We need a six-axis robot arm for loading machines, palletising and general handling. We're a specialist maker selling through dealers, and their customers are mid-size factories. Expect about 400 arms a year. Price matters, but it's a middle-range product, not the cheapest. Dealers do the repairs on site, so after changing drive parts they must get every axis back to zero without measuring equipment. A weekend switched off mustn't lose the position either.

It has to carry 20 kg, with the load's centre up to 75 mm beyond the tool face, at a reach of 2000 mm from the base axis to the wrist centre. The base turns ±180° at 220°/s. The shoulder goes 160° forward and 90° back at 180°/s. The elbow lifts 165° and lowers 85° from a level forearm with the arm upright, at 200°/s. Forearm roll is ±170° and wrist bend ±130°, both at 360°/s. Tool roll is ±360° at 400°/s. It should return to a taught point within ±0.1 mm. Keep the arm under 240 kg, because installers bring a 250 kg hoist.

The tool face is ISO 9409-1-50-4-M6. The foot goes on existing pedestals with four M16 anchors on a 250 mm square. Our separate control cabinet runs it from a 220 V, 3 kVA supply and already holds the drives and stop circuit. Customers want two 6 mm air lines and a 24 V feed with ten signals at the wrist, with no loose cables along the arm for machine doors to catch. It'll work among dust and coolant splashes, so IP54 please.

**Design reasoning**

J1 to J6 are the axes from base to tool.

**1. The stretched arm sets the shoulder**

The worst case is the arm level with the load 75 mm out. The load alone puts 20 × 9.81 × 2.05 = 402 N m on J2 and 20 × 9.81 × 1.20 = 235 N m on J3. With the links I estimate 1105 and 428 N m, to be confirmed by weighing. At J5 the load asks 20 × 9.81 × 0.21 = 41 N m, and the hand about 5 more.

**2. One lower arm beside the shoulder, and no linkage**

J2 to J3 is 855 mm. The forearm runs 982 mm forward and 130 mm above J3. The arm stands to one side, and the forearm comes back to the middle, so the load hangs in the plane of J1.

A parallel linkage would let the J3 motor and reducer sit at the shoulder. They weigh 5.6 + 9.3 = 14.9 kg, so moving them saves at most 14.9 × 9.81 × 0.855 = 125 N m, 8% of J2's rating, less what the linkage itself weighs. A parallelogram swings less than 180° between its dead points, and the elbow needs 250°. Both therefore stay at the elbow.

**3. Reducers with little play**

A planetary box with 3 arc minutes of play would let the wrist move 1.7 mm at 2 m. J1 to J3 get cycloidal reducers, and J4 to J6 get strain-wave units. Their own bearings carry the joints, with a second bearing to help at J4 and J5.

| Axis | Motor | Ratio | Rated / peak, N m | Motor speed at full axis speed |
|---|---|---|---|---|
| J1 | 2 kW | 94.5 | 800 / 2200 | 3465 of 4000 rpm |
| J2 | 3 kW | 125 | 1500 / 2700 | 3750 of 4000 |
| J3 | 1500 W | 141 | 570 / 1200 | 4700 of 5000 |
| J4 | 400 W | 76.5 | 68 / 200 | 4590 of 6000 |
| J5 | 400 W | 76.5 | 51 / 127 | 4590 of 6000 |
| J6 | 200 W | 51 | 22 / 66 | 3400 of 6000 |

J2 and J3 hold the stretched load at about three quarters of their ratings. The J1 reducer is rated for 3920 N m of tilt, against about 1260 N m from the stretched arm.

**4. The base joint is hollow**

Sixteen leads must cross J1 through a full turn. A motor on the axis would fill the centre, so it stands 100 mm aside and drives a 72-tooth wheel with a 28-tooth pinion. The harness runs up the middle through an acetal liner of 40 mm bore and takes the turn as twist, about 300° in each metre; the leads must be chosen for that and their life tested.

J2 and J3 have their motors on the axis. There the harness passes outside in a 28 mm conduit, which runs inside the lower arm and bends in one free loop at each joint. Each loop swivels at one end, so it isn't wrung.

**5. Motors near the wrist**

Motors behind the elbow would need concentric shafts through J4, where the tool's air and signals have to pass. In the wrist housing, the J5 and J6 motors add (1.5 × 0.722 + 1.15 × 0.817) × 9.81 = 20 N m at J3. I accept that.

Belts under the two side covers drive J5 and a cross shaft on its axis. A mitre pair in the tilting body takes the cross shaft's drive to J6. The tilting body is held on both sides, by the J5 reducer and by a ball bearing whose outer ring can slide 0.5 mm.

At J4 a second bearing stands 55 mm ahead of the reducer's rollers and shares the forearm's tilting moment.

**6. A full turn that still ends on metal**

A fixed pin and lug, each 25 mm wide at 141 mm radius, would use up 50/141 rad = 20° of the turn. Instead the turret's pin pushes a lever that swings 26° each way between two lugs on the base. J1 gets its ±180°.

Peak torque puts at least 2200/0.141 = 15.6 kN on the pin. It is 25 mm solid 42CrMo4, stressed to at least 500 MPa at its root. It is meant to bend in a crash and be renewed.

J2 and J3 end on polyurethane buffers 1.5° past their ranges. The drives' peaks put 2700/0.141 = 19 kN and 1200/0.110 = 11 kN on them.

**7. Iron below, aluminium above**

Base and turret are ductile iron, where weight costs the motors nothing or little. The links beyond J2 and the tilting body are A356 in the T6 temper; the wrist covers are A356 as cast. The forearm tube's wall alone, about 2π × 70 × 7 × 357 mm³, weighs 3.0 kg. In iron it would be 4.9 kg heavier and add about 59 N m at J2.

**8. Zero without instruments**

Each joint has a 4 mm reamed hole in both links, and a two-pin gauge enters only at zero, or at J6 also a full turn away. Spigots centre the reducers and diamond pins clock them, so the holes line up again after a repair. Two lithium cells in the base are to keep the encoders counting. Either can be changed while the other holds.

**Making 400 a year**

- Links, wrist covers and tilting body: sand castings, all but the covers with cores, milled or turned at the joints. They need draft, and 3 mm of stock on most machined faces. Die-casting tools for such large hollow shapes would be spread over too few arms.
- Plates and brackets: laser-cut, with one bend at most in the brackets, so they need no press tools.
- Shafts, guard tubes, bearing cap and pulleys: turned; the shafts' bearing journals are ground.
- J1 gears: hobbed and case-hardened 16MnCr5.
- Gaskets: die-cut nitrile.
- Bought: motors with brakes and encoders, reducers, bearings, belts, mitre gears, seals, plugs and conduit.

**Assembly and service**

1. Screw the J1 reducer under the turret, then its carrier to the base from below. Fit guard tube, liner, stop lever and J1 motor.
2. Fit the J2 reducer and motor, then the lower arm through its lower opening.
3. Build the elbow on the bench with its J3 and J4 drives. Screw it on through the upper opening, then add the forearm tube.
4. Build and run the wrist on the bench. Eight M6 screws hold it, reached through the windows under its side covers.
5. Draw the tested harness in from the elbow downward and snap its contact modules into the base sockets.
6. Grease, close the covers and pin every axis at zero.

The wrist has its own harness, which parts from the arm's at couplings in the elbow. Two M12 threads on the shoulder take eye bolts for the hoist.

**Check against the brief**

- 20 kg, 75 mm out: held within every drive's rating, on estimated link masses; the castings and the joints' bearings are to be tested under load. J5 is tightest, at about 46 of 51 N m; the hand may take 51 − 41 = 10 N m, twice my estimate. A longer gripper needs a lighter load.
- Reach: met, at 155 + 855 + 990.6 = 2000.6 mm. With a forearm tube 2 mm shorter it would be 155 + 855 + 989 = 1999 mm, and miss by 1 mm.
- Ranges: met at J4 to J6. J1 to J3 reach theirs in the model, but the full-speed stops that they still need may take some of it, so their ends must be checked again with those stops. J2's forward end needs a high pedestal, because at 160° the elbow's axis lies 368 mm below the foot; the height of the existing pedestals must be asked. At ±130° on J5 the tool flange would pass only about 0.8 mm from the wrist housing's raw casting, and sand castings vary by more. The housing is therefore milled back there, to 50 mm from the flange's axis, which leaves 50 − 46 = 4 mm; J5 is still to be tested. J4 to J6 end at the controller's limits, with no hard stop.
- Speeds: within every motor's top speed, but J2 can't raise the stretched load at 180°/s on 3 kVA. The torque left at these speeds must be checked on the motors' curves; acceleration under load to be tested.
- ±0.1 mm: to be tested.
- Under 240 kg: still open. My sum of the pieces, which is also the specified mass, comes to 218 kg without the harness and grease. That leaves 240 − 218 = 22 kg for these two and for the cable covers, loop guards and full-speed stops still to be added, so the first arm must be weighed with them on.
- Tool face and anchors: met, with four M6 on a 50 mm circle, a 63 mm spigot, a 31.5 mm bore and a 6 mm dowel hole, and with four 18 mm holes on a 250 mm square.
- 3 kVA: missed in fast lifts. Raising the stretched load at full J2 speed takes 1105 × 3.14 = 3.5 kW before losses, and J3 lifting at full speed with it takes 428 × 3.49 = 1.5 kW more. So the controller must add up the draw of all axes and slow any move that would pass 3 kVA. In such a lift that leaves J2 alone less than 3/3.5 = 86% of its full speed, and both axes together less than 3/5 = 60%; how much less, after losses, is to be worked out and tested. I still have to ask whether the cabinet can do this, whether its drives suit these six motors, and whether slower lifts will do or the supply can grow.
- Air, 24 V and ten signals at the wrist: met, by two 6 mm tubes and a socket of 2 + 10 = 12 poles.
- No loose cables: missed in part. The lower arm and forearm carry theirs inside, but the conduit's two loops stand out beside shoulder and elbow, and the bundle above J1 and short leads to the J1, J2 and J3 motors lie in the open. The bundle and leads need fixed covers and the loops smooth guards, whose room through the joints' travel has to be worked out; until then doors must keep clear of them.
- Position kept when off: not shown yet. At under 1 mA, a weekend of 72 h draws less than 72 mA h. The model has the cells' board but not the cells and holders, which must be chosen to give well over that; their life is to be tested.
- Zero after repair: provided for; its accuracy is to be tested, with gauges that still have to be drawn.
- IP54: gaskets, lip seals and sealant are in place; to be tested.
- Price: not costed; parts and work must be priced at 400 a year before release.

The buffers stop only a slow overrun, and at full speed J1's pin can bend clear of its lever. At working speed the controller and brakes must stop J1 to J3. If these fail, the arm can run on and hit someone, so all three joints need stops that catch it fully loaded at full speed; their stroke and strength have to be worked out, and may cost some range. The model that follows lacks these stops, the cable covers, the loop guards and the cells with their holders, and all of them must be in it before release. Changing the J4 belt means parting the elbow's couplings.

design.py (build123d, millimetres) builds the pieces and their assembly, and ends with product, the parts list, where each made piece names the folder of its shop programs. Its other words: bodies: what moves as one, the first standing still; joins: how the copies of a body hold; joints: a tree, each at 0 in the pose drawn; stops: copies that meet at the end of a range; couples: gears, screws, belts and cables; followers: pushed along until they touch; cables: drawn only; order: each copy with the way it comes from, and how far; show: about six seconds of the product at work; stands: false if it is held, hung or bolted down; mounted: what a wall, door or bench holds; pushed: stays until it is moved on; in_place: wound, tied or threaded where it sits; yearly: how many are made in a year; spec: the ratings, loads, sizes and flows of such a product; drives: what moves each axis; tools: tool points with their payload; unit: two parts of one bought reducer or screw. Part 1 of 5:

FILE: design.py
"""Six-axis industrial arm, 20 kg at 2000 mm. It points along -x, with J1 on the origin and the lower arm on the -y side."""
import functools
import math
from dataclasses import dataclass

from build123d import *


# ---- Axes
SHOULDER_OUT, SHOULDER_HIGH = 155, 435  # J2 from J1 and from the floor
ARM_LONG = 855  # J2 to J3
ELBOW_UP = 130  # J3 to the forearm's axis
FOREARM_LONG = 982  # J3 to the wrist centre
HAND_LONG = 135  # wrist centre to the tool face
J2_X, J3_Z = -SHOULDER_OUT, SHOULDER_HIGH + ARM_LONG
J4_Z, J5_X = J3_Z + ELBOW_UP, J2_X - FOREARM_LONG

# ---- Shop sizes
STOCK = 3  # on the machined faces of castings
DRAFT = 1.5
FIT = 0.04  # a spigot is this much under its bore
LOOSE_FIT = 0.1  # likewise, where both are large and cut on different machines
PRESS = 0.011  # a bearing's journal is this much over, and its seat under
FLOAT = 0.5  # where a reducer locates the axis, the second bearing's outer ring slides, and has this much room behind it
PITCH = {2: 0.4, 3: 0.5, 4: 0.7, 5: 0.8, 6: 1, 8: 1.25, 10: 1.5, 12: 1.75, 14: 2}
CLEAR = {2: 2.4, 3: 3.4, 4: 4.5, 5: 5.5, 6: 6.6, 8: 9, 10: 11, 12: 13.5, 14: 15.5}
CAP_HEAD = {2: (3.8, 1.5), 3: (5.5, 2.5), 4: (7, 3), 5: (8.5, 4), 6: (10, 5), 8: (13, 6), 10: (16, 8), 12: (18, 10), 14: (21, 12)}  # ISO 4762: across, key
WASHER = {12: (13, 20, 2), 14: (15, 24, 2.5)}  # ISO 7092: bore, outside, thick
RECESS = {1.5: (2.1, 1.1), 2: (2.7, 1.5)}  # for an O-ring in a face, by its cord: wide, deep; squeezed by a quarter
KEY = {12: (4, 2.5), 14: (5, 3), 19: (6, 3.5), 22: (6, 3.5)}  # DIN 6885 by shaft: width, depth in the shaft
POINT, JIG_POINT = 140, 118  # of the drills on the machines, and in the jigs
DOWEL, SMALL_DOWEL = (6, 16), (4, 12)  # across, long. A spigot centres each reducer flange and the forearm's joint, and one diamond pin clocks it
DIAMOND_PLAY, DIAMOND_LAND, DIAMOND_FLANK = 0.05, {6: 1, 4: 0.6}, 30  # its head is this much under its hole, and bears on two lands: the hole may lie 0.15 nearer to the spigot or further off
DIAMOND_TIGHT = 0.02  # its ground shank, r6, is this much over
EDGE_BREAK = 0.3  # the programs take this off the cut edges that a hand meets
MOUTH = 0.5  # the countersink of a hole that stays open to the hand
ZERO_PIN = 4, 6  # across, deep
BUFFER_D, BUFFER_HIGH, BUFFER_STUD = 25, 15, 10  # polyurethane, on an M6 stud
PLUG_RING = 10.2, 13.9, 1  # DIN 7603 A 10 x 14, under each grease plug: bore, outside, thick
LEAD_IN = 0.4, 1.5  # the 15 degree cone that starts a ground journal: deep, long
OVERRUN = 1.5  # degrees past its range at which J2 or J3 meets a buffer


def upward(z, x=0, y=0):
    return Plane((x, y, z), (1, 0, 0), (0, 0, 1))


def downward(z, x=0, y=0):
    return Plane((x, y, z), (1, 0, 0), (0, 0, -1))


def near(y, x=0, z=0):
    return Plane((x, y, z), (1, 0, 0), (0, -1, 0))


def far(y, x=0, z=0):
    return Plane((x, y, z), (1, 0, 0), (0, 1, 0))


def rearward(x, y=0, z=0):
    return Plane((x, y, z), (0, 1, 0), (1, 0, 0))


def forward(x, y=0, z=0):
    return Plane((x, y, z), (0, 1, 0), (-1, 0, 0))


def polar(r, angle):
    return r * math.cos(math.radians(angle)), r * math.sin(math.radians(angle))


def circle(across, count, start=0):
    return tuple(polar(across / 2, start + 360 * k / count) for k in range(count))


def corners(u, v):
    return (u, v), (-u, v), (-u, -v), (u, -v)


def panel(u, v):
    """The corners of a pocket that a 20 mm cutter leaves."""
    return tuple((*p, 10.5) for p in corners(u, v))


def flipped(points):
    """The same pattern seen from the other side."""
    return tuple((u, -v) for u, v in points)


def rod(plane, d, start, end):
    return Solid.make_cylinder(d / 2, end - start, plane.offset(start))


def turned(profile, plane=Plane.XY):
    """A profile of corners (radius, height) or (radius, height, blend) revolved about the plane's normal."""
    section = rounded(profile, Plane.XZ) if any(p[2:] for p in profile) else Face(Wire.make_polygon([(r, 0, z) for r, z in profile]))
    return Solid.revolve(section, 360, Axis.Z).moved(plane.location)


def rounded(points, plane=Plane.XY):
    """A face through corners (u, v) or (u, v, radius)."""
    with BuildSketch() as sketch:
        Polygon(*[p[:2] for p in points], align=None)
        for p in points:
            if len(p) == 3:
                fillet(sketch.vertices().sort_by_distance((p[0], p[1], 0))[0], p[2])
    face = sketch.face()
    return (face if face.normal_at().Z > 0 else -face).moved(plane.location)


def oblong(width, height, radius, plane=Plane.XY):
    return rounded([(u, v, radius) for u, v in corners(width / 2, height / 2)], plane)


def drafted(face, amount, taper=DRAFT):
    """A face drawn out along its normal (or against it), narrowing as it goes."""
    face = face if amount > 0 else -face
    return Solid.extrude_taper(face, face.normal_at() * abs(amount), taper)


def parted(face, above, below, taper=DRAFT):
    """A body that is widest at its parting, where the face lies."""
    return drafted(face, above, taper).fuse(drafted(face, -below, taper)).clean().solid()


def blend(part, radius, *points):
    """Rounds the edges that pass nearest to the points."""
    edges = part.edges()
    fillet([min(edges, key=lambda e: e.distance_to(p)) for p in points], radius)


# ---- Machined features. Each lies on a plane whose normal points out of the metal.
@dataclass(frozen=True, eq=False)
class Bore:
    """A round seat or facing cut. cored: the hole that is there before; keep: a spigot that stays; lead: its lead-in chamfer."""
    name: str
    plane: Plane
    d: float
    depth: float
    cored: float = 0
    keep: float = 0
    lead: float = 0

    def solids(self):
        r, inner = self.d / 2, self.keep / 2
        mouth = [(r, -self.lead), (r + self.lead, 0)] if self.lead else [(r, 0)]
        return [turned([(inner, 0), (inner, -self.depth), (r, -self.depth), *mouth], self.plane)]


@dataclass(frozen=True, eq=False)
class Flat:
    """A pad faced down to its plane, over this width and height."""
    name: str
    plane: Plane
    width: float
    height: float
    stock: float = 2 * STOCK

    def solids(self):
        return [Solid.make_box(self.width, self.height, self.stock, self.plane.shift_origin(self.plane.from_local_coords((-self.width / 2, -self.height / 2))))]


@dataclass(frozen=True, eq=False)
class Pocket:
    name: str
    plane: Plane
    outline: tuple
    depth: float

    def solids(self):
        return [Solid.extrude(rounded(self.outline, self.plane), self.plane.z_dir * -self.depth)]


@dataclass(frozen=True, eq=False)
class Slits:
    """Saw cuts into the rim of a round flange, below the plane. d: the saw; out: how far from the middle it stops."""
    name: str
    plane: Plane
    angles: tuple
    out: float
    d: float
    width: float

    def solids(self):
        return [rod(self.plane.shift_origin(self.plane.from_local_coords(polar(self.out + self.d / 2, a))), self.d, -self.width, 0) for a in self.angles]


@dataclass(frozen=True, eq=False)
class BackFace:
    """A face behind a wall, cut through the wall's hole."""
    name: str
    plane: Plane
    d: float
    width: float
    hole: float

    def solids(self):
        return [rod(self.plane, self.d, -self.width, 0)]


@dataclass(frozen=True, eq=False)
class Holes:
    """A pattern of holes. A thread has a pitch and is drawn at its major diameter; seat: (across, height) of a spot face or counterbore above the plane."""
    name: str
    plane: Plane
    points: tuple
    d: float
    depth: float
    pitch: float = 0
    blind: bool = False
    seat: tuple = ()
    reamed: bool = False
    above: float = 0  # metal that stands above the plane
    point: float = POINT
    sunk: float = 0  # a countersink, this wide and deep

    @property
    def drill(self):
        return round((self.d - self.pitch) * 20) / 20 if self.pitch else self.d

    @property
    def drilled(self):
        return self.depth + 2.5 * self.pitch * self.blind

    def planes(self):
        return [self.plane.shift_origin(self.plane.from_local_coords(p)) for p in self.points]

    def places(self, lift=0):
        return [p.offset(lift).location for p in self.planes()]

    def solids(self):
        r, core = self.d / 2, self.drill / 2
        tip = core / math.tan(math.radians(self.point / 2))
        top = [(0, self.seat[1]), (self.seat[0] / 2, self.seat[1]), (self.seat[0] / 2, 0), (r, 0)] if self.seat else [(0, self.above), (r, self.above)]
        if self.sunk:
            top[-1:] = (r + self.sunk, 0), (r, -self.sunk)
        tail = [(core, -self.depth), (core, -self.drilled)] if self.pitch and self.blind else []
        profile = [*top, (r, -self.depth), *tail, (0, -self.drilled - tip * self.blind)]
        return [turned(profile, p) for p in self.planes()]

    def threads(self):
        return [{"male": False, "d": self.d, "pitch": self.pitch, "from": list(p.origin), "to": list(p.offset(-self.depth).origin)} for p in self.planes() if self.pitch]


def tapped(name, plane, points, size, depth, blind=True, **more):
    return Holes(name, plane, tuple(points), size, depth, more.pop("pitch", PITCH[size]), blind, **more)


def cleared(name, plane, points, size, depth, **more):
    return Holes(name, plane, tuple(points), CLEAR[size], depth, **more)


def dowel(name, plane, point, size=DOWEL):
    """The reamed hole for one half of a dowel."""
    return Holes(name + " dowel", plane, (point,), size[0], size[1] / 2 + 1, blind=True, reamed=True)


def zero_hole(joint, axis, r, angle, z):
    """A radial pin hole beside a joint, about the plane's normal. The link across the joint has its mate: a gauge with two pins enters both only at zero."""
    plane = Plane(axis.location * Rot(0, 0, angle) * rearward(r, 0, z).location)
    return Holes(joint + " zero hole", plane, ((0, 0),), *ZERO_PIN, blind=True, reamed=True, above=2, point=JIG_POINT)


def grease_port(name, plane, points, reach):
    """A spot-faced thread for a plug, and the way on to the grease."""
    return tapped(name, plane, points, 10, 10, pitch=1, seat=(16, 6)), Holes(name + " way", plane, tuple(points), PORT_D, reach)


def buffer_tap(plane):
    return tapped("buffer", plane, [(0, 0)], 6, BUFFER_STUD + 2)


def recess(name, plane, o_ring, spigot=True, **more):
    """The seat of an O-ring (bore, cord) in a face, which the mating piece closes. With no spigot in it, the ring lies against the seat's wall."""
    wide, deep = RECESS[o_ring[1]]
    return Bore(name + " O-ring", plane, o_ring[0] + 2 * (wide if spigot else o_ring[1]), deep, **more)


def machine(*cuts):
    """Takes the features out of the part that is being built."""
    for cut in cuts:
        add(cut.solids(), mode=Mode.SUBTRACT)


def threads(*cuts):
    return [t for cut in cuts if isinstance(cut, Holes) for t in cut.threads()]


# ---- Catalogue units
@dataclass(frozen=True)
class Cycloid:
    """A two-stage cycloidal reducer. Depths count from the carrier's output face, which is its origin and looks along +z."""
    body: float
    flange: float
    flange_from: float
    flange_to: float
    case_to: float
    long: float
    bolts: tuple
    bolt: int
    taps: tuple
    tap: int
    hollow: float
    crank_out: float
    cranks: tuple
    pinion: float
    spurs: float  # the depth of the cranks' spur gears
    ports: tuple  # for grease, in the output face
    case_pin: tuple
    carrier_pin: tuple

    @property
    def carrier(self):
        return self.body - 40


def clusters(angles, *rows):
    return tuple(polar(r, a + side) for a in angles for r, sides in rows for side in sides)


RV120C = Cycloid(199, 250, 18, 40, 66, 73, circle(233, 16, 11.25), 10, clusters((90, 210, 330), (65, (-24, 0, 24))), 12, 69, 58, (30, 150, 270), 66, 64, (polar(58, 288),), (116.5, 0), polar(66, 168))
RV160N = Cycloid(208, 244, 61, 83, 93, 93, circle(226, 12), 10, clusters((90, 210, 330), (67, (-18, 0, 18)), (46, (0,))), 12, 42, 48, (30, 150, 270), 24, 25,
                 (polar(67, 270), polar(67, 30)), polar(113, 15), polar(70, 150))
RV80N = Cycloid(160, 190, 32, 55, 72, 76, circle(175, 16), 8, clusters((0, 180), (43, (-35, 0, 35))), 14, 22, 38, (90, 270), 17, 67, (polar(43, 66),), polar(87.5, 78.75), polar(48, 245))
CASE_SET_BACK, CARRIER_PILOT, CARRIER_PLATE, SPUR_WIDE = 7, 6, 24, 8
PORT_D, PORT_RING = 6, (10, 2)


@dataclass(frozen=True)
class StrainWave:
    """A strain-wave reducer with a crossed-roller bearing. Its origin is the back of its flange, and its output looks along +z."""
    flange: float
    thick: float
    output: float
    long: float
    pilot: float
    pilot_long: float
    bolts: tuple
    bolt: int
    taps: tuple
    tap: int
    spline: float
    shaft: float
    shaft_long: float
    hollow: float
    case_pin: tuple
    output_pin: tuple


WAVE25 = StrainWave(106, 18, 90, 31, 84, 4, circle(98, 12, 15), 4, circle(77, 8), 5, 62, 14, 18, 0, (49, 0), polar(33, 22.5))
WAVE32 = StrainWave(142, 24, 115, 43, 110, 12, circle(132, 12, 15), 5, circle(76, 8, 22.5), 6, 82, 52, 22.5, 36, (66, 0), (48, 0))
WAVE_RECESS = 40, 3  # in the size 25 output: across, deep


@dataclass(frozen=True)
class Servo:
    """An AC servo motor with brake and encoder. Its origin is its mounting face, its shaft looks along +z and its sockets along +x."""
    side: float
    flange: float
    spigot: float
    spigot_long: float
    circle: float
    bolt: int
    shaft: int
    shaft_long: float
    stator: float
    brake: float
    encoder: float
    cap: float

    @property
    def bolts(self):
        return circle(self.circle, 4, 45)

    @property
    def sockets(self):
        """Power, encoder: how far each stands out from the axis, and where along it."""
        big = self.side >= 100
        return (self.side / 2 + (14 if big else 1), -self.stator + (22 if big else 12)), (self.cap / 2 + 2, -self.stator - self.brake - self.encoder / 2)


SERVO3000 = Servo(130, 12, 110, 5, 145, 8, 22, 55, 151, 32, 35, 90)
SERVO2000 = Servo(130, 12, 110, 5, 145, 8, 22, 55, 145, 32, 35, 90)
SERVO1500 = Servo(100, 12, 95, 3, 115, 8, 19, 55, 115, 38, 29, 80)
SERVO400 = Servo(60, 7, 50, 3, 70, 5, 14, 27, 66, 26, 20, 48)
SERVO200 = Servo(60, 7, 50, 3, 70, 5, 14, 27, 48, 26, 20, 48)
BIG_PLUG = 28, 8, 34, 44, 30, 20  # thread, its length, body across, high, outlet's length, outlet across
LONG_PLUG = 28, 8, 34, 82, 30, 20
M23_PLUG = 23, 7, 28, 34, 26, 16
M12_PLUG = 12, 7, 15, 27, 26, 10
FLAT_PLUG = 0, 0, 11, 13, 16, 9  # the motors of frame 60 take flat plugs, each held by two screws
FLAT_FOOT, FLAT_FLANGE, FLAT_SCREWS = (22, 20, 1), 4, ((0, -7.6), (0, 7.6))
LARGE_MOTOR_RING, J3_MOTOR_RING = (SERVO2000.spigot, 2), (SERVO1500.spigot, 1.5)  # O-rings round the spigots that enter grease


# ---- The fixed stops of J2 and J3
@dataclass(frozen=True)
class Stop:
    """A block on the lower arm's inner face, with a buffer at each end that meets a lug on the next link. Side -1 is the front and 1 the rear."""
    joint: float  # its height on the arm
    out: float  # the buffers above the joint
    y: float  # of the buffers
    reach: dict  # by side: from the arm's middle to the buffer's face
    turn: dict  # by side: the joint's angle when that buffer meets its lug
    arc: float  # the lugs' length, in degrees about the joint

    def seat(self, side):
        return Plane((side * (self.reach[side] - BUFFER_HIGH), self.y, self.joint + self.out), (0, 0, 1), (*polar(1, 90 - side * (90 - DRAFT)), 0))

    def block(self, root):
        """A foot that runs into the hub, a pedestal that passes under the lugs, and the nose that takes the buffers."""
        long, middle, z, step = sum(self.reach.values()), (self.reach[1] - self.reach[-1]) / 2, self.joint + self.out, self.y - STOP_HALF - STOP_GAP
        nose = long - 2 * BUFFER_HIGH + 2 * (self.y - step + 1) * math.tan(math.radians(DRAFT))
        return [drafted(oblong(long + 6, 80, 10, far(root, middle, z - math.copysign(20, self.out))), 20, 6), drafted(oblong(long, BLOCK_WIDE + 3, 3, far(root, middle, z)), step - root),
                drafted(oblong(nose, BLOCK_WIDE, 3, far(step - 1, middle, z)), self.y + STOP_HALF - step + 1)]

    def lug(self, side, root):
        """root: the plane that it stands on, with the joint on its origin."""
        high = root.origin.Y - self.y
        face = [Vector(side * (self.reach[side] - high * math.tan(math.radians(DRAFT))), self.out + v) for v in (-LUG_WIDE / 2, LUG_WIDE / 2)]
        back = [p.rotate(Axis.Z, math.copysign(self.arc, self.turn[side])) for p in face[::-1]]
        return drafted(rounded([(p.X, p.Y, 3) for p in face + back], Plane(root.location * Rot(0, 0, self.turn[side]))), high + STOP_HALF)


# The buffers run close over the lugs' roots. The drives' peaks put 19 kN on a buffer of J2 and 11 kN on one of J3; lugs and blocks bear three times that, which is what
# the reducers bear in a shock. The buffers stop a slow overrun and are renewed when crushed; at working speed the controller's limits brake the arm.
RING_NEAR, ELBOW_HALF = -80, 84  # the sides of turret and elbow that the lugs stand on
STOP_HALF, STOP_GAP, BLOCK_WIDE, LUG_WIDE = 13, 4, 26, 25
J2_RANGE, J3_RANGE = [-90, 160], [-85, 165]  # forward and upward are positive
J2_STOP = Stop(0, 141, RING_NEAR - STOP_GAP - STOP_HALF, {-1: 34, 1: 36}, {-1: J2_RANGE[1] + OVERRUN, 1: J2_RANGE[0] - OVERRUN}, 14)
J3_STOP = Stop(ARM_LONG, -110, -ELBOW_HALF - STOP_GAP - STOP_HALF, {-1: 46, 1: 26}, {-1: J3_RANGE[0] - OVERRUN, 1: J3_RANGE[1] + OVERRUN}, 19)

# ---- Base: the J1 carrier is screwed to its deck from below
FOOT_SIDE, FOOT_PAD, SOLE, FOOT_THICK = 350, 75, 4, 22
BASE_HIGH, BASE_NECK, BASE_FLARE, BASE_WALL = 152, 125, 163, 12
ANCHOR = 125  # four M16 on a square of 250
BOX_END, BOX_HALF, BOX_HIGH = 232, 100, 130
BOX_MOUTH = 84, 49  # half its width and height
GASKET, GASKET_GAP = 1.5, 1.2  # flat rubber, free and squeezed
DECK_UNDER = 124
J1_FACE = BASE_HIGH - CARRIER_PILOT
GUARD_D = 48  # the harness tube in J1
GUARD_RING, DECK_RING = (GUARD_D, 2), (72, 2)  # O-rings under and on the deck
AIR_WALL = 18
# The J1 stop: the turret's pin swings a lever against one of two lugs, 1.2 degrees past the range. The lever lands on milled iron right behind the pin, so it can't yield or cam open.
# Its nose is thin and its swing short: coming from the other side, the pin turns it back with friction of up to 0.85.
LEVER_X, LEVER_Z, LEVER_THICK, LEVER_LONG, LEVER_HUB, LEVER_TIP = 189, 159, 24.5, 56, 12.5, 6
LEVER_SWING, LEVER_POSE, LEVER_TAPER = 26, 22, 10  # degrees: to each lug, where it stands, and of its flanks
LUG_FRONT, LUG_REAR, LUG_OUT, LUG_TOP, LUG_WEB = 158, 193, 59, 182, 170  # a web under the lever ties the lugs together
J1_ZERO = 112.5  # degrees round the base
BASE_PAD_Y, BASE_PAD_Z = -146, 133
PANEL = rearward(BOX_END, 0, (SOLE + BOX_HIGH) / 2)


def lug_face(x):
    """Half the gap between the lugs."""
    flank = math.radians(LEVER_SWING - LEVER_TAPER)
    return LEVER_HUB / math.cos(flank) + (LEVER_X - x) * math.tan(flank)


def lever_lug(side):
    outline = [(LUG_FRONT, lug_face(LUG_FRONT) - STOCK - 1), (LUG_REAR, lug_face(LUG_REAR) - STOCK - 1), (LUG_REAR, LUG_OUT), (LUG_FRONT, LUG_OUT)]
    return drafted(rounded([(x, side * y, 3) for x, y in outline[::side]], upward(BOX_HIGH - 1)), LUG_TOP - BOX_HIGH + 1)


LEVER_APEX = LEVER_X + LEVER_HUB / math.sin(math.radians(LEVER_SWING - LEVER_TAPER))
LEVER_ROOM = Pocket("lever's floor and landings", upward(LUG_TOP + 1), ((140, -lug_face(140), 10.5), (LEVER_APEX, 0, 10.5), (140, lug_face(140), 10.5)), LUG_TOP + 1 - LEVER_Z)
J1_CARRIER_DOWEL = dowel("J1 carrier", upward(J1_FACE), *flipped([RV120C.carrier_pin]))
BASE_ZERO = zero_hole("J1", Plane.XY, BASE_NECK, J1_ZERO, 143)
POINTER_TAP = tapped("pointer", forward(-129.5, 0, 128), [(0, 0)], 4, 7, above=1)
BASE_CLIP_TAP = tapped("harness clip", rearward(100, 15, 108), [(0, 0)], 5, 10)  # it faces the box's mouth
EARTH_TAP = tapped("earth terminal", upward(FOOT_THICK - 1.5, 114, 160), [(0, 0)], 5, 10, seat=(14, 4))  # on the far rear foot
J1_CARRIER_HOLES = cleared("carrier screws", downward(DECK_UNDER), RV120C.taps, 12, J1_FACE - DECK_UNDER)
GUARD_TAPS = tapped("guard tube", downward(DECK_UNDER), circle(68, 3, 30), 5, 11)
BONDING_TAP = tapped("earth wire", downward(DECK_UNDER), [polar(60, 30)], 5, 10)
PANEL_TAPS = tapped("connector plate", PANEL, [*corners(91, 56), (0, 56), (0, -56)], 5, 11)
AIR_TAPS = tapped("air inlets", upward(BOX_HIGH + 4, 216, -26), [(0, -13), (0, 13)], 10, AIR_WALL, False, pitch=1)
BASE_DOWELS = Holes("dowels", upward(FOOT_THICK), ((-160, 68), (-160, -68), (68, 160), (68, -160)), 8, FOOT_THICK - SOLE, reamed=True, sunk=MOUTH)
SOLE_SEAT, SOLE_SEAT_Z = 322, 9  # for the bottom plate
SOLE_TAPS = tapped("bottom plate", downward(SOLE_SEAT_Z), [polar(154.5, side * a) for a in (45, 90, 135) for side in (1, -1)], 4, 8.5)
ANCHOR_HOLES = Holes("anchors", upward(FOOT_THICK - 0.5), corners(ANCHOR, ANCHOR), 18, FOOT_THICK, seat=(34, 5), sunk=MOUTH)
# J1's grease goes in at the far side of the deck, rises through the carrier's port and comes out on the turret
J1_PORT, J1_INLET_Y, J1_INLET_Z = flipped(RV120C.ports)[0], 121, 135
J1_INLET = tapped("J1 grease inlet", far(J1_INLET_Y, J1_PORT[0], J1_INLET_Z), [(0, 0)], 10, 12, pitch=1, seat=(16, 7))
DECK_RECESSES = recess("guard tube", downward(DECK_UNDER), GUARD_RING), recess("deck", upward(J1_FACE), DECK_RING, False), recess("port", upward(J1_FACE, *J1_PORT), PORT_RING, False)
BASE_PAD_TAPS = tapped("accessory pad", near(BASE_PAD_Y, 0, BASE_PAD_Z), [(-20, 0), (20, 0)], 8, 14, sunk=MOUTH)
BASE_CUTS = (
    *[Pocket("foot", downward(-STOCK, x, y), panel(FOOT_PAD / 2 + 3, FOOT_PAD / 2 + 3), STOCK) for x, y in corners(*[(FOOT_SIDE - FOOT_PAD) / 2] * 2)],
    Bore("bottom plate seat", downward(0), SOLE_SEAT, SOLE_SEAT_Z, cored=296), SOLE_TAPS,
    Bore("screw seat", downward(DECK_UNDER - STOCK), 156, STOCK),
    J1_CARRIER_HOLES, GUARD_TAPS, BONDING_TAP,
    BASE_CLIP_TAP, EARTH_TAP,
    Bore("deck", upward(BASE_HIGH + STOCK), 2 * BASE_NECK + 6, STOCK),
    Bore("carrier seat", upward(BASE_HIGH), RV120C.carrier, CARRIER_PILOT, lead=1),
    Bore("guard tube seat", upward(J1_FACE), GUARD_D + 0.2, J1_FACE - DECK_UNDER), *DECK_RECESSES,
    J1_INLET, Holes("grease way", J1_INLET.plane, J1_INLET.points, 8, J1_INLET_Y - J1_PORT[1] + PORT_D, blind=True),
    Holes("grease riser", upward(J1_FACE), (J1_PORT,), PORT_D, J1_FACE - J1_INLET_Z, blind=True),
    LEVER_ROOM, Bore("room for the lever's hub", upward(LUG_TOP + 1, LEVER_X), 32, LEVER_ROOM.depth),
    tapped("lever pivot", upward(LEVER_Z, LEVER_X), [(0, 0)], 12, 22),
    Pocket("air boss", AIR_TAPS.plane.offset(STOCK), panel(12.5, 28), STOCK),
    ANCHOR_HOLES, AIR_TAPS, BASE_DOWELS, J1_CARRIER_DOWEL, BASE_ZERO, POINTER_TAP,
    Flat("box face", PANEL, 2 * BOX_HALF + 10, BOX_HIGH + 6), PANEL_TAPS,
    Flat("accessory pad", near(BASE_PAD_Y, 0, BASE_PAD_Z), 64, 28),
    BASE_PAD_TAPS,
)


def flare(inset, bottom, top):
    """The base's trumpet, outside (inset 0) or inside."""
    with BuildPart() as part:
        with BuildSketch(Plane.XZ):
            with BuildLine():
                waist = ThreePointArc((BASE_FLARE - inset, FOOT_THICK - 1), (137 - inset, 74), (BASE_NECK + 1.5 - inset, 118))
                Polyline(waist @ 1, (BASE_NECK - inset, top), (0, top), (0, bottom), (BASE_FLARE - inset + 0.5, bottom), waist @ 0)
            make_face()
        revolve(axis=Axis.Z)
    return part.part


@functools.cache
def base_skin():
    pads = (FOOT_SIDE - FOOT_PAD) / 2
    with BuildPart() as rib:  # a wedge round a front anchor, drawn along +x
        add(drafted(rounded([(118, -60), (202, -39), (230, -11), (230, 11), (202, 39), (118, 60)], upward(FOOT_THICK - 1)), 64, 6))
        split(bisect_by=Plane((135, 0, 76), z_dir=(36, 0, 82)), keep=Keep.BOTTOM)
        fillet(max(rib.faces(), key=lambda f: f.normal_at().Z).edges(), 4)
        seat = upward(FOOT_THICK + 2, ANCHOR * math.sqrt(2))
        add(turned([(0, 0), (22, 0), (36, 56), (0, 56)], seat), mode=Mode.SUBTRACT)
        extrude(rounded([(-16, 0), (16, 0), (30, 56), (-30, 56)], rearward(seat.origin.X, 0, seat.origin.Z)), amount=60, mode=Mode.SUBTRACT)
    with BuildPart() as box:
        add(drafted(rounded([(70, -86), (145, -BOX_HALF, 120), (BOX_END + 4.5, -BOX_HALF), (BOX_END + 4.5, BOX_HALF), (145, BOX_HALF, 120), (70, 86)], upward(SOLE)), BOX_HIGH - SOLE, 1))
        fillet([e for e in box.edges().group_by(Axis.Z)[-1] if abs(e.center().Y) > 50], 4)
    with BuildPart() as part:
        add(drafted(oblong(FOOT_SIDE - 10, FOOT_SIDE - 10, 20, upward(SOLE)), FOOT_THICK - SOLE))
        add(flare(0, FOOT_THICK - 2, BASE_HIGH + STOCK))
        fillet([e for e in part.edges(Select.NEW) if abs(e.center().Z - FOOT_THICK) < 0.01 and e.length > 900], 10)
        add(box.part)
        fillet([e for e in part.edges(Select.NEW) if e.bounding_box().min.Z > FOOT_THICK - 0.5], 6)
        add([parted(oblong(FOOT_PAD, FOOT_PAD, 12, upward(SOLE, x, y)), FOOT_THICK - SOLE, SOLE + STOCK) for x, y in corners(pads, pads)])
        with PolarLocations(0, 2, 135, 180):
            add(rib.part)
        add(drafted(oblong(20, 48, 9, AIR_TAPS.plane.offset(-5)), 5 + STOCK, 8))
        add([lever_lug(side) for side in (-1, 1)])
        add(drafted(oblong(LUG_REAR - LUG_WEB - 2, LUG_OUT, 3, upward(BOX_HIGH - 1, (LUG_REAR + LUG_WEB) / 2 - 1)), LEVER_Z + STOCK - BOX_HIGH + 1))
        add(turned([(0, BOX_HIGH - 1), (14, BOX_HIGH - 1), (13, LEVER_Z + STOCK), (0, LEVER_Z + STOCK)], upward(0, LEVER_X)))
        add(drafted(oblong(58, 21, 4, near(-119, 0, BASE_PAD_Z)), -119 - BASE_PAD_Y + STOCK, 1))
        add(drafted(oblong(14, 18, 2, upward(80, -BASE_NECK + 1)), 66, DRAFT))  # pad for a pointer
        blend(part, 5, *[(x, side * y, z) for x, y, z in ((-60, 133, 50), (-133, 60, 50), (-96, 96, 76)) for side in (1, -1)])
        blend(part, 4, *[(LUG_REAR - 18, y, BOX_HIGH) for y in (-LUG_OUT, LUG_OUT)])
        blend(part, 3, (0, -BASE_NECK, BASE_PAD_Z + 10))
    return part.part


@functools.cache
def base_room():
    half, high = BOX_MOUTH
    with BuildPart() as part:
        add(flare(BASE_WALL + 2, -STOCK - 1, DECK_UNDER - STOCK))
        fillet(part.edges().group_by(Axis.Z)[-1], 2.5)
        add(Solid.extrude(rounded([(60, -70), (100, -72), (155, -half), (BOX_END + 6, -half), (BOX_END + 6, half), (155, half), (100, 72), (60, 70)], upward(PANEL.origin.Z - high)), (0, 0, 2 * high)))
        extrude(oblong(22, 40, 6, BASE_CLIP_TAP.plane).moved(Pos(0, 0, 11)), amount=-17, mode=Mode.SUBTRACT)
    return part.part


def casting(skin, room, cuts):
    with BuildPart() as part:
        add(skin)
        add(room, mode=Mode.SUBTRACT)
        machine(*cuts)
    return part.part


def make_base():
    return casting(base_skin(), base_room(), BASE_CUTS)


# ---- Turret: the J1 case is screwed under its neck, the J2 case into its ring
NECK_Z, DISC_Z, DISC_THICK, DISC_R, NOSE = J1_FACE + RV120C.flange_to, 224, 14, 150, 11
CONE_TOP, CONE_R, CONE_TOP_R = 287, 129, 111
RING_R, RING_CREST, RING_FAR = 134, -50, 32
RING_TAPER, RING_SAG = 12, 10  # its far side is smaller and lies lower
WALL_BACK, WALL_TOP = -56, 415
CARRIER_Y = -140  # the output faces of J2 and J3
J2_SEAT_Y, J2_MOTOR_Y = CARRIER_Y + RV160N.flange_to, -25
J2_MOTOR_TURN = 115  # its sockets look down and forward
J1_MODULE, J1_PINION_TEETH, J1_WHEEL_TEETH = 2, 28, 72
J1_MOTOR_Y, J1_MOTOR_Z = J1_MODULE * (J1_PINION_TEETH + J1_WHEEL_TEETH) / 2, 292
WHEEL_Z, WHEEL_WIDE, WHEEL_BEARING_Z, J1_SEAL_Z = 238, 20, 262, 274
PIN_OUT, PIN_D, PIN_LOW, PIN_SUNK = 141, 25, 166, 40
PIN_NECK_D, PIN_NECK_Z, PIN_NECK_WIDE = 22, 250, 9  # a set screw enters here
EYES = ((-140, 572), (-75, 552))  # x and z of two bosses on the ring, for M12 eye bolts
EYE_Y = -18
J2_ZERO = 45  # degrees above the rear
WAY_D, WAY_TOP = 54, 301  # where the harness leaves the turret
CLIP_PAD, CLIP_PAD_D = upward(WAY_TOP + 2, 42, -28), 32  # for the bracket of the harness clip
CONDUIT_D, CONDUIT_X, SHELF_Z = 28, -12, 289

J1_CASE_TAPS = tapped("J1 case", downward(NECK_Z), RV120C.bolts, 10, 21)
J2_CASE_TAPS = tapped("J2 case", near(J2_SEAT_Y, J2_X, SHOULDER_HIGH), RV160N.bolts, 10, 21)
J1_MOTOR = upward(J1_MOTOR_Z, 0, J1_MOTOR_Y)
J2_MOTOR = Plane((J2_X, J2_MOTOR_Y, SHOULDER_HIGH), Vector(*polar(1, -J2_MOTOR_TURN), 0).rotate(Axis.X, 90), (0, 1, 0))
J1_MOTOR_TAPS = tapped("J1 motor", J1_MOTOR, SERVO2000.bolts, 8, 15)
J2_MOTOR_TAPS = tapped("J2 motor", J2_MOTOR, SERVO3000.bolts, 8, 15)
SHELF_TAPS = tapped("conduit shelf", upward(SHELF_Z, CONDUIT_X, -99), [(12, 0), (34, 0)], 5, 11)  # clear of the stop's lug above them
CLIP_PAD_TAPS = tapped("clip bracket", CLIP_PAD, [(-8, 0), (8, 0)], 5, 10)
J1_OUTLET = tapped("J1 grease outlet", upward(CONE_TOP - 1, 84, -10), [(0, 0)], 10, 20, False, pitch=1, seat=(16, 8))
MOTOR_RECESSES = recess("J1 motor", J1_MOTOR, LARGE_MOTOR_RING), recess("J2 motor", J2_MOTOR, LARGE_MOTOR_RING, cored=96)
TRANSPORT_HOLES = Holes("transport bracket", downward(DISC_Z), ((108, -88), (-112, -92)), 9, DISC_THICK + 4, above=12)
J1_CASE_DOWEL, J2_CASE_DOWEL = dowel("J1 case", J1_CASE_TAPS.plane, RV120C.case_pin), dowel("J2 case", J2_CASE_TAPS.plane, RV160N.case_pin)
TURRET_ZEROS = zero_hole("J1", Plane.XY, BASE_NECK, J1_ZERO, 200), zero_hole("J2", near(0, J2_X, SHOULDER_HIGH), RING_R - 1, J2_ZERO, 45)
PIN_SET = tapped("stop pin's set screw", far(RING_FAR, -PIN_OUT, PIN_NECK_Z), [(0, 0)], 8, RING_FAR - PIN_NECK_D / 2, False)
EYE_TAPS = [tapped("eye bolt", upward(z, x, EYE_Y), [(0, 0)], 12, 23.5, sunk=MOUTH) for x, z in EYES]
TURRET_CUTS = (
    Bore("neck face", downward(NECK_Z - 2 * STOCK), 2 * BASE_NECK + 10, 2 * STOCK, cored=170),
    Bore("neck and disc", downward(NECK_Z), 2 * BASE_NECK + 14, DISC_Z - NECK_Z - 7, keep=2 * BASE_NECK),
    Bore("underside", downward(DISC_Z - 7), 372, 7, keep=2 * BASE_NECK),
    Bore("J1 case seat", downward(NECK_Z), RV120C.body, 27, cored=184, lead=1),
    Bore("centre gear bearing", downward(WHEEL_BEARING_Z - 2), 78 - PRESS, 12, cored=44, lead=0.5),
    Bore("inner ring relief", downward(WHEEL_BEARING_Z + 10), 71, 1.5, cored=44),
    Bore("J1 seal", downward(J1_SEAL_Z - 0.5), 62, 8.5, cored=44, lead=0.5),
    Bore("harness way", downward(J1_SEAL_Z + 8), WAY_D, WAY_TOP - J1_SEAL_Z - 7, cored=44),
    Bore("stop pin", downward(DISC_Z, -PIN_OUT), PIN_D, PIN_SUNK, lead=0.5), PIN_SET,
    J1_CASE_TAPS, J1_CASE_DOWEL, TRANSPORT_HOLES,
    *[cut for tap in EYE_TAPS for cut in (Bore("eye bolt's seat", tap.plane.offset(STOCK), 36, STOCK), tap)],
    Flat("J1 motor face", upward(J1_MOTOR_Z, 0, J1_MOTOR_Y + 2), 156, 136, 8),
    MOTOR_RECESSES[0], Bore("J1 motor seat", J1_MOTOR.offset(-1.5), SERVO2000.spigot, 4.5, lead=0.3),
    Bore("pinion room", J1_MOTOR.offset(-6), 66, 53),
    Flat("shelf pad", upward(SHELF_Z, CONDUIT_X + 6, -102), 92, 34),
    Bore("clip pad", CLIP_PAD.offset(STOCK), CLIP_PAD_D + 4, STOCK),
    J1_MOTOR_TAPS, SHELF_TAPS, CLIP_PAD_TAPS, J1_OUTLET,
    Bore("J2 flange seat", near(RING_NEAR, J2_X, SHOULDER_HIGH), RV160N.flange + 6, J2_SEAT_Y - RING_NEAR, cored=190),
    Bore("J2 case seat", J2_CASE_TAPS.plane, RV160N.body, 10.5, cored=96, lead=1),
    J2_CASE_TAPS, J2_CASE_DOWEL, *TURRET_ZEROS,
    Bore("J2 motor face", J2_MOTOR.offset(STOCK), 184, STOCK, cored=96),
    MOTOR_RECESSES[1], Bore("J2 motor seat", J2_MOTOR.offset(-1.5), SERVO3000.spigot, 20, cored=96, lead=0.3),
    J2_MOTOR_TAPS,
)


def guard_wall():
    """The wall behind the shoulder, drawn right through to the parting."""
    wall = drafted(rounded([(-70, DISC_Z + 6), (126, DISC_Z + 6), (126, 327, 105), (35, WALL_TOP + 2, 20), (-70, WALL_TOP + 2)], near(0)), -RING_NEAR)
    return wall.fillet(5, [e for e in wall.faces().sort_by(Axis.Y)[0].edges() if e.center().X > -60 and e.center().Z > DISC_Z + 20])


def cheek(inset, y, sag=0):
    """The J2 ring and the chin that runs down from it to the disc."""
    r, centre, foot, back = RING_R + 0.5 - inset, Vector(J2_X, SHOULDER_HIGH - sag), DISC_Z + 1 + inset / 2, -43 - inset
    chin, throat = centre + polar(r, 225), centre + polar(r, -math.degrees(math.acos((back - J2_X) / r)))
    with BuildSketch(near(y)) as sketch:
        with BuildLine():
            ThreePointArc(throat, centre + (0, r), chin)
            Polyline(chin, (chin.X + chin.Y - foot, foot), (back, foot), throat)
        make_face()
    return sketch.sketch.face()


@functools.cache
def turret_skin():
    with BuildPart() as shoulder:
        loft([cheek(0.8, RING_NEAR), cheek(0, RING_CREST), cheek(RING_TAPER, RING_FAR, RING_SAG)], ruled=True)
        fillet([e for e in shoulder.faces().sort_by(Axis.Y)[0].edges() if e.center().X < J2_X + 60 and e.center().Z > DISC_Z + 20], 4)
    with BuildPart() as cone:
        add(turned([(0, DISC_Z), (CONE_R + 10, DISC_Z), (CONE_R + 10, DISC_Z + DISC_THICK), (CONE_R + 0.5, DISC_Z + DISC_THICK + 2, 10), (CONE_TOP_R + 1, CONE_TOP + 1.6, 8), (0, CONE_TOP + 4)]))
        for side in (-1, 1):  # its top falls away from the parting
            split(bisect_by=Plane((0, 0, CONE_TOP + 1.5), z_dir=(0, side * 0.02, 1)), keep=Keep.BOTTOM)
    disc = [(0, DISC_Z - 6), (BASE_NECK - 10, DISC_Z - 6), (DISC_R, DISC_Z - 2), (DISC_R, DISC_Z + DISC_THICK - 0.5, 4), (100, DISC_Z + DISC_THICK + 5), (0, DISC_Z + DISC_THICK + 5)]
    with BuildPart() as nose:
        add(turned([(0, 2), (DISC_R - 0.2, 2), (DISC_R - 0.2, 24, 30), (DISC_R + 14, 50), (0, 50)], upward(DISC_Z, -NOSE)))  # it sweeps up into the chin
        add(Solid.make_box(80, RING_FAR - RING_NEAR - 2, 60, upward(DISC_Z, -180, RING_NEAR + 1)), mode=Mode.INTERSECT)
    with BuildPart() as part:
        add(turned([(0, NECK_Z - 6), (90, NECK_Z - 6), (BASE_NECK + 2.5, NECK_Z - 2), (BASE_NECK + 2.5, DISC_Z), (0, DISC_Z)]))
        add([turned(disc), turned(disc, upward(0, -NOSE))])
        add(cone.part)
        add(shoulder.part)
        add(nose.part)
        add(guard_wall().split(far(WALL_BACK), Keep.BOTTOM))
        add(drafted(oblong(148, 82, 10, far(0, 0, 259)), J1_MOTOR_Y + 68))  # J1 motor's boss
        add(turned([(0, CONE_TOP - 7), (WAY_D / 2 + 6.5, CONE_TOP - 7), (WAY_D / 2 + 6, WAY_TOP), (0, WAY_TOP)]))  # collar for the harness seal
        add(turned([(0, STOCK), (CLIP_PAD_D / 2, STOCK), (CLIP_PAD_D / 2 + 1, -22), (0, -22)], CLIP_PAD))
        add(drafted(oblong(78, 26, 4, near(RING_NEAR + 2, CONDUIT_X + 6, SHELF_Z + STOCK - 13)), 30))
        add([J2_STOP.lug(side, near(RING_NEAR + 1, J2_X, SHOULDER_HIGH)) for side in (-1, 1)])
        add([turned([(0, STOCK), (15, STOCK), (16.5, -42), (0, -42)], tap.plane) for tap in EYE_TAPS])
        add(turned([(0, 1), (122.5, 1), (121.5, -20), (101.5, -20), (101, -30.5), (0, -30.5)], near(RING_NEAR, J2_X, SHOULDER_HIGH)), mode=Mode.SUBTRACT)
        blend(part, 5, *[(x, RING_NEAR, z) for x, z in ((-90, 265), (-60, CONE_TOP), (50, CONE_TOP), (90, 265))])
        blend(part, 5, (-90, RING_FAR, CONE_TOP), (-117, RING_FAR, 265))
        blend(part, 3, (J2_X, RING_NEAR, 279))  # the front lug's root
    return part.part


def turret_window():
    return Solid.extrude(rounded([(-42, 294, 4), (22, 294, 4), (22, 366, 20), (-42, 366, 4)], far(RING_NEAR - 1).rotated((180, 0, 0))), (0, WALL_BACK - RING_NEAR + 3, 0))


def gear_chamber():
    return turned([(0, NECK_Z - 7), (95, NECK_Z - 7), (95, 218), (110, 234, 10), (99, 268, 6), (50, 268, 4), (46, WHEEL_BEARING_Z - 2), (24, WHEEL_BEARING_Z - 2), (24, WAY_TOP + 1), (0, WAY_TOP + 1)])


def motor_cup():
    return turned([(0, -26), (52, -26), (52, STOCK), (100, STOCK, 6), (102, RING_FAR - J2_MOTOR_Y + 1), (0, RING_FAR - J2_MOTOR_Y + 1)], J2_MOTOR)


def chin_pocket():
    outline = ((-200, 314, 3), (-156, 270, 6), (-123, 270, 6), (-113, 296, 6), (-68, 296, 6), (-68, 340, 4), (-112, 309, 90))
    return Solid.extrude(rounded(outline, near(RING_FAR + 6)), (0, -82, 0))


def make_turret():
    return casting(turret_skin(), [gear_chamber(), motor_cup(), turret_window(), chin_pocket()], TURRET_CUTS)


# ---- Lower arm: J2 on its origin, J3 at z = ARM_LONG
ARM_HUB_R, ARM_TOP_R, ARM_WAIST_R, ARM_WALL = 104, 79, 3050, 9
ARM_INNER, ARM_PARTING, ARM_CROWN, ARM_CROWN_Z, ARM_BOW = -162, -170, -309, 430, 1255
ARM_CORE_BOW, ARM_CORE_Z = 950, 420  # tighter than the outside: the outer wall thickens toward the two openings, whose rims carry the arm's torsion
ARM_FLOOR = -172
ARM_PADS, ARM_PAD_Y = (198, 680), -291
POSTS, POST_Y = (127, 760), -195  # the conduit brackets stand on these
ARM_FACE = CARRIER_Y + CARRIER_PILOT
J3_ZERO = -11.25  # degrees above the rear

J2_CARRIER_HOLES = cleared("J2 carrier screws", near(ARM_FLOOR), RV160N.taps, RV160N.tap, CARRIER_Y - ARM_FLOOR)
J3_CARRIER_HOLES = cleared("J3 carrier screws", near(ARM_FLOOR, 0, ARM_LONG), RV80N.taps, RV80N.tap, CARRIER_Y - ARM_FLOOR)
J2_GREASE = tapped("J2 grease", near(ARM_FLOOR), RV160N.ports, 10, 12, pitch=1)  # one plug to fill, one to vent
J3_GREASE = tapped("J3 grease", near(ARM_FLOOR, 0, ARM_LONG), RV80N.ports, 10, 12, pitch=1)  # the vent; J3 is filled under the elbow
PORT_RECESSES = [recess("port", far(CARRIER_Y, p.origin.X, p.origin.Z), PORT_RING, False) for p in J2_GREASE.planes() + J3_GREASE.planes()]
POST_TAPS = [tapped("conduit bracket", near(POST_Y, 0, z), [(-15, 0), (15, 0)], 6, 12) for z in POSTS]
ARM_EARTH_TAP = tapped("earth wire", near(ARM_FLOOR), [polar(68, 160)], 5, 10)
ARM_DOWELS = [dowel("carrier", far(CARRIER_Y, 0, z), *flipped([unit.carrier_pin])) for z, unit in ((0, RV160N), (ARM_LONG, RV80N))]
ARM_ZEROS = zero_hole("J2", near(0), ARM_HUB_R - 6, J2_ZERO, 148), zero_hole("J3", near(0, 0, ARM_LONG), ARM_TOP_R - 6, J3_ZERO, 148)
TOOLING_HOLES = Holes("tooling holes", near(ARM_INNER - ARM_WALL), ((-28, 109), (28, 109), (-37, 768), (37, 768)), 6.6, 32)  # both set-ups stand on these; the lower two pass through the stop's thick foot
BLOCK_TAPS = [buffer_tap(stop.seat(side)) for stop in (J2_STOP, J3_STOP) for side in (-1, 1)]
ARM_PAD_TAPS = [tapped("accessory pad", near(ARM_PAD_Y, 0, z), [(-25, 0), (25, 0)], 8, 12, sunk=MOUTH) for z in ARM_PADS]
ARM_CUTS = (
    *[cut for z, r, unit in ((0, ARM_HUB_R, RV160N), (ARM_LONG, ARM_TOP_R, RV80N)) for cut in (
        Bore("joint face", far(ARM_FACE + STOCK, 0, z), 2 * r, STOCK),
        Bore("carrier seat", far(ARM_FACE, 0, z), unit.carrier, CARRIER_PILOT, lead=1),
        Bore("screw seat", near(ARM_FLOOR - STOCK, 0, z), unit.carrier - 8, STOCK))],
    J2_CARRIER_HOLES, J3_CARRIER_HOLES, J2_GREASE, J3_GREASE, *PORT_RECESSES, TOOLING_HOLES, ARM_EARTH_TAP, *ARM_DOWELS, *ARM_ZEROS, *BLOCK_TAPS,
    *[Holes("grease ways", plug.plane, plug.points, PORT_D, CARRIER_Y - ARM_FLOOR) for plug in (J2_GREASE, J3_GREASE)],
    *[Pocket("bracket post", near(POST_Y - STOCK, 0, z), panel(30, 13), STOCK) for z in POSTS], *POST_TAPS,
    *ARM_PAD_TAPS,
)


def arm_outline(inset, y):
    """Two round ends, and hollow flanks that are tangent to both."""
    low, high = ARM_WAIST_R + ARM_HUB_R, ARM_WAIST_R + ARM_TOP_R
    z = (low ** 2 - high ** 2 + ARM_LONG ** 2) / (2 * ARM_LONG)
    centre, top = Vector(math.sqrt(low ** 2 - z ** 2), z), Vector(0, ARM_LONG)
    a, b = centre.normalized() * (ARM_HUB_R - inset), top + (centre - top).normalized() * (ARM_TOP_R - inset)
    waist = centre.X - ARM_WAIST_R - inset
    with BuildSketch(near(y)) as sketch:
        with BuildLine():
            ThreePointArc((-a.X, a.Y), (0, inset - ARM_HUB_R), a)
            ThreePointArc(a, (waist, z), b)
            ThreePointArc(b, (0, ARM_LONG + ARM_TOP_R - inset), (-b.X, b.Y))
            ThreePointArc((-b.X, b.Y), (-waist, z), (-a.X, a.Y))
        make_face()
    return sketch.sketch.face()


def arm_bow(crown, z, radius):
    return rod(rearward(0, crown + radius, z), 2 * radius, -150, 150)

def oval(z0, r0, z1, r1, plane):
    """Two circles on the v axis and their tangents."""
    lean = math.degrees(math.asin((r0 - r1) / (z1 - z0)))
    (x0, dz0), (x1, dz1) = polar(r0, lean), polar(r1, lean)
    with BuildSketch(plane) as sketch:
        with BuildLine():
            ThreePointArc((-x0, z0 + dz0), (0, z0 - r0), (x0, z0 + dz0))
            Line((x0, z0 + dz0), (x1, z1 + dz1))
            ThreePointArc((x1, z1 + dz1), (0, z1 + r1), (-x1, z1 + dz1))
            Line((-x1, z1 + dz1), (-x0, z0 + dz0))
        make_face()
    return sketch.sketch.face()


def arm_openings():
    return [drafted(oval(*sizes, near(ARM_INNER - ARM_WALL)), 160, 1) for sizes in ((0, 91, 96, 63), (770, 49.5, ARM_LONG, 68))]


@functools.cache
def arm_skin():
    with BuildPart() as part:
        add(drafted(arm_outline(0, ARM_PARTING), 160, 1))
        add(arm_bow(ARM_CROWN, ARM_CROWN_Z, ARM_BOW), mode=Mode.INTERSECT)
        fillet(part.faces().filter_by(GeomType.CYLINDER).sort_by(SortBy.AREA)[-1].edges(), 6)
        add([drafted(arm_outline(0, ARM_PARTING), -5, 12), drafted(arm_outline(5 * math.tan(math.radians(12)), ARM_PARTING + 5), ARM_PARTING + 5 - ARM_INNER, 50)])
        for z, r in ((0, ARM_HUB_R - 5.5), (ARM_LONG, ARM_TOP_R - 5.5)):
            add(turned([(0, ARM_PARTING), (r, ARM_PARTING), (r - 0.8, ARM_FACE + STOCK), (0, ARM_FACE + STOCK)], far(0, 0, z)))
        for z in ARM_PADS:
            add(drafted(oblong(70, 22, 8, near(-276, 0, z)), -276 - ARM_PAD_Y, 3))
        add([*J2_STOP.block(ARM_INNER - 1), *J3_STOP.block(ARM_INNER - 1)])
    return part.part


@functools.cache
def arm_room():
    with BuildPart() as part:
        add(drafted(arm_outline(ARM_WALL, ARM_INNER - ARM_WALL), 160, 1))
        add(arm_bow(ARM_CROWN + ARM_WALL, ARM_CORE_Z, ARM_CORE_BOW), mode=Mode.INTERSECT)
        add(arm_openings())
        for z, r in ((0, ARM_HUB_R), (ARM_LONG, ARM_TOP_R)):
            add(turned([(0, 0), (r + 14, 0), (r, ARM_INNER - ARM_FLOOR + STOCK), (0, ARM_INNER - ARM_FLOOR + STOCK)], near(ARM_INNER, 0, z)), mode=Mode.SUBTRACT)
        add(drafted(oblong(78, 26, 10, far(-290, 0, ARM_PADS[0])), 20, 10), mode=Mode.SUBTRACT)  # metal for the lower pad's threads
        for z in POSTS:
            add(drafted(oblong(52, 20, 8, near(ARM_INNER, 0, z)), ARM_INNER - POST_Y + STOCK, 3), mode=Mode.SUBTRACT)
    return part.part


def make_lower_arm():
    return casting(arm_skin(), arm_room(), ARM_CUTS)


# ---- Elbow housing: J3 on its origin, J4 at z = ELBOW_UP
ELBOW_FRONT, ELBOW_TOP, ELBOW_UNDER, ELBOW_WALL = -147, 237, 44, 9
ELBOW_RING_R, ELBOW_RING_FAR, ELBOW_ROUND = 102, 36, 40
NOSE_X, NOSE_R = -218, 81
J3_SEAT_Y, J3_MOTOR_Y, J3_WALL = CARRIER_Y + RV80N.flange_to, 2, 24
J4_SEAT_X, J4_WALL = -142, 17
NOSE_BEARING = 120, 150, 16  # it stands 55 ahead of the J4 reducer's crossed rollers and shares the forearm's tilting moment with them
J4_MOTOR_X, J4_MOTOR_Y, J4_MOTOR_Z = -96, 42, ELBOW_UP + 38
MOUNT_Y, MOUNT_X, MOUNT_Z = 79, -66, 118  # the J4 motor's bracket
GLAND, GLAND_D = near(-90, -47, 157), 48  # the J3 motor's plug and the couplings pass this way
JUNCTION = Plane((6, -66, 146), (0, 0, 1), (0, 1, 0))  # the couplings' bracket stands here
HATCH_Y = 88
HATCH = ((-133, 104, 30), (54, 104, 10), (54, 150, 20), (11, 204, 20), (-133, 204, 22))
HATCH_RIM = ((-144, 92, 14), (66, 92, 14), (66, 154, 30), (17, 216, 30), (-144, 216, 33))
HATCH_SCREWS = ((-136, 100), (-50, 98), (58, 100), (59.5, 146), (6, 209.5), (-70, 210), (-130.5, 201.5))
TOP_PADS, TOP_PAD_Z = (-132, -80, -28), 240

J3_CASE_TAPS = tapped("J3 case", near(J3_SEAT_Y), RV80N.bolts, 8, 20)
J3_MOTOR = Plane((0, J3_MOTOR_Y, 0), (1, 0, 0), (0, 1, 0))
J3_MOTOR_TAPS = tapped("J3 motor", J3_MOTOR, SERVO1500.bolts, 8, 15)
J3_MOTOR_RECESS = recess("J3 motor", J3_MOTOR, J3_MOTOR_RING)
J4_CASE_TAPS = tapped("J4 case", forward(J4_SEAT_X, 0, ELBOW_UP), WAVE32.bolts, 5, J4_WALL, False)
GLAND_TAPS = tapped("conduit flange", GLAND, circle(60, 6, 30), 4, 8.5)
HATCH_TAPS = tapped("cover", far(HATCH_Y), flipped(HATCH_SCREWS), 4, 8.5)
MOUNT_TAPS = tapped("J4 motor bracket", far(MOUNT_Y, MOUNT_X, MOUNT_Z), [(-14, 0), (14, 0)], 5, 13)
MOUNT_DOWELS = [dowel("J4 bracket", MOUNT_TAPS.plane, (0, v), SMALL_DOWEL) for v in (-9, 7)]  # the bracket slides along them, square to J4
JUNCTION_TAPS = tapped("coupling bracket", JUNCTION, [(-20, 18), (14, 18)], 4, 8.5)
J3_CASE_DOWEL, J4_CASE_DOWEL = dowel("J3 case", J3_CASE_TAPS.plane, RV80N.case_pin), dowel("J4 case", J4_CASE_TAPS.plane, WAVE32.case_pin, SMALL_DOWEL)
ELBOW_ZEROS = zero_hole("J3", near(0), ELBOW_RING_R - 2, J3_ZERO, 72), zero_hole("J4", forward(NOSE_X, 0, ELBOW_UP), NOSE_R, 0, -24)
J3_INLET = grease_port("J3 grease inlet", downward(3 - ELBOW_RING_R, 0, -40), [(0, 0)], 26)
NOSE_DRAIN = tapped("drain", downward(ELBOW_UP + 1 - NOSE_R, -174), [(0, 0)], 10, 9.5, False, pitch=1, seat=(16, 2))
ELBOW_CLIP_TAP = tapped("harness clip", far(-12, -28, ELBOW_UP - 20), [(0, 0)], 5, 10)
ELBOW_DIMPLE = Holes("dimple", near(-81, -19, 211), ((0, 0),), 3, 2, blind=True, above=3)
TOP_PAD_TAPS = tapped("accessory pads", upward(TOP_PAD_Z), [(x, y) for x in TOP_PADS for y in (-30, 30)], 6, 8, sunk=MOUTH)
ELBOW_CUTS = (
    Bore("J3 flange face", near(J3_SEAT_Y - STOCK), RV80N.flange + 6, STOCK, cored=140),
    Bore("J3 case seat", near(J3_SEAT_Y), RV80N.body, 24, cored=140, lead=1),
    Bore("conduit boss", GLAND.offset(STOCK), 75, STOCK),
    Bore("harness way", GLAND, GLAND_D, 17, lead=1),
    J3_CASE_TAPS, J3_CASE_DOWEL, GLAND_TAPS, ELBOW_DIMPLE,
    Flat("cover face", far(HATCH_Y, -39, 154), 224, 140),
    Pocket("bracket pad", far(MOUNT_Y + STOCK, MOUNT_X, MOUNT_Z + 2), panel(30, 15), STOCK),
    Bore("J3 motor face", J3_MOTOR.offset(STOCK), 134, STOCK),
    J3_MOTOR_RECESS, Bore("J3 motor seat", J3_MOTOR.offset(-J3_MOTOR_RECESS.depth), SERVO1500.spigot, J3_WALL - J3_MOTOR_RECESS.depth, lead=0.3),
    J3_MOTOR_TAPS, HATCH_TAPS, MOUNT_TAPS, *MOUNT_DOWELS, JUNCTION_TAPS,
    Bore("nose face", forward(NOSE_X - 2 * STOCK, 0, ELBOW_UP), 2 * NOSE_R + 6, 2 * STOCK, cored=126),
    Bore("J4 case seat", forward(NOSE_X, 0, ELBOW_UP), WAVE32.flange + 1, J4_SEAT_X - NOSE_X, cored=96),
    Bore("nose bearing", forward(NOSE_X, 0, ELBOW_UP), NOSE_BEARING[1], NOSE_BEARING[2] + FLOAT, cored=WAVE32.flange - 8, lead=0.5),
    Bore("J4 pilot", J4_CASE_TAPS.plane, WAVE32.pilot, J4_WALL + 1, cored=96, lead=0.5),
    J4_CASE_TAPS, J4_CASE_DOWEL, *ELBOW_ZEROS, *J3_INLET, NOSE_DRAIN, ELBOW_CLIP_TAP,
    Flat("accessory pads", upward(TOP_PAD_Z, TOP_PADS[1]), 136, 104),
    TOP_PAD_TAPS,
)


def elbow_outline(inset, y):
    """The side view: a square front, a flat top and a back that sweeps down into the ring."""
    left, top, low = ELBOW_FRONT + inset, ELBOW_TOP - inset, ELBOW_UNDER + inset
    with BuildSketch(near(y)) as sketch:
        with BuildLine():
            back = ThreePointArc((100 - inset, low), (84 - 0.95 * inset, 135 - 0.35 * inset), (-2 - 0.4 * inset, top))
            Polyline(back @ 1, (left, top), (left, low), back @ 0)
        make_face()
        fillet(sketch.vertices().group_by(Axis.Y)[-1].sort_by(Axis.X)[-1], 48 - inset)
    return sketch.sketch.face()


def roof_edges(part):
    """Where the top and the back meet the two sides."""
    sides = part.faces().sort_by(Axis.Y)
    return [e for side in (sides[0], sides[-1]) for e in side.edges() if e.center().X > ELBOW_FRONT + 20 and e.center().Z > ELBOW_UNDER + 20]
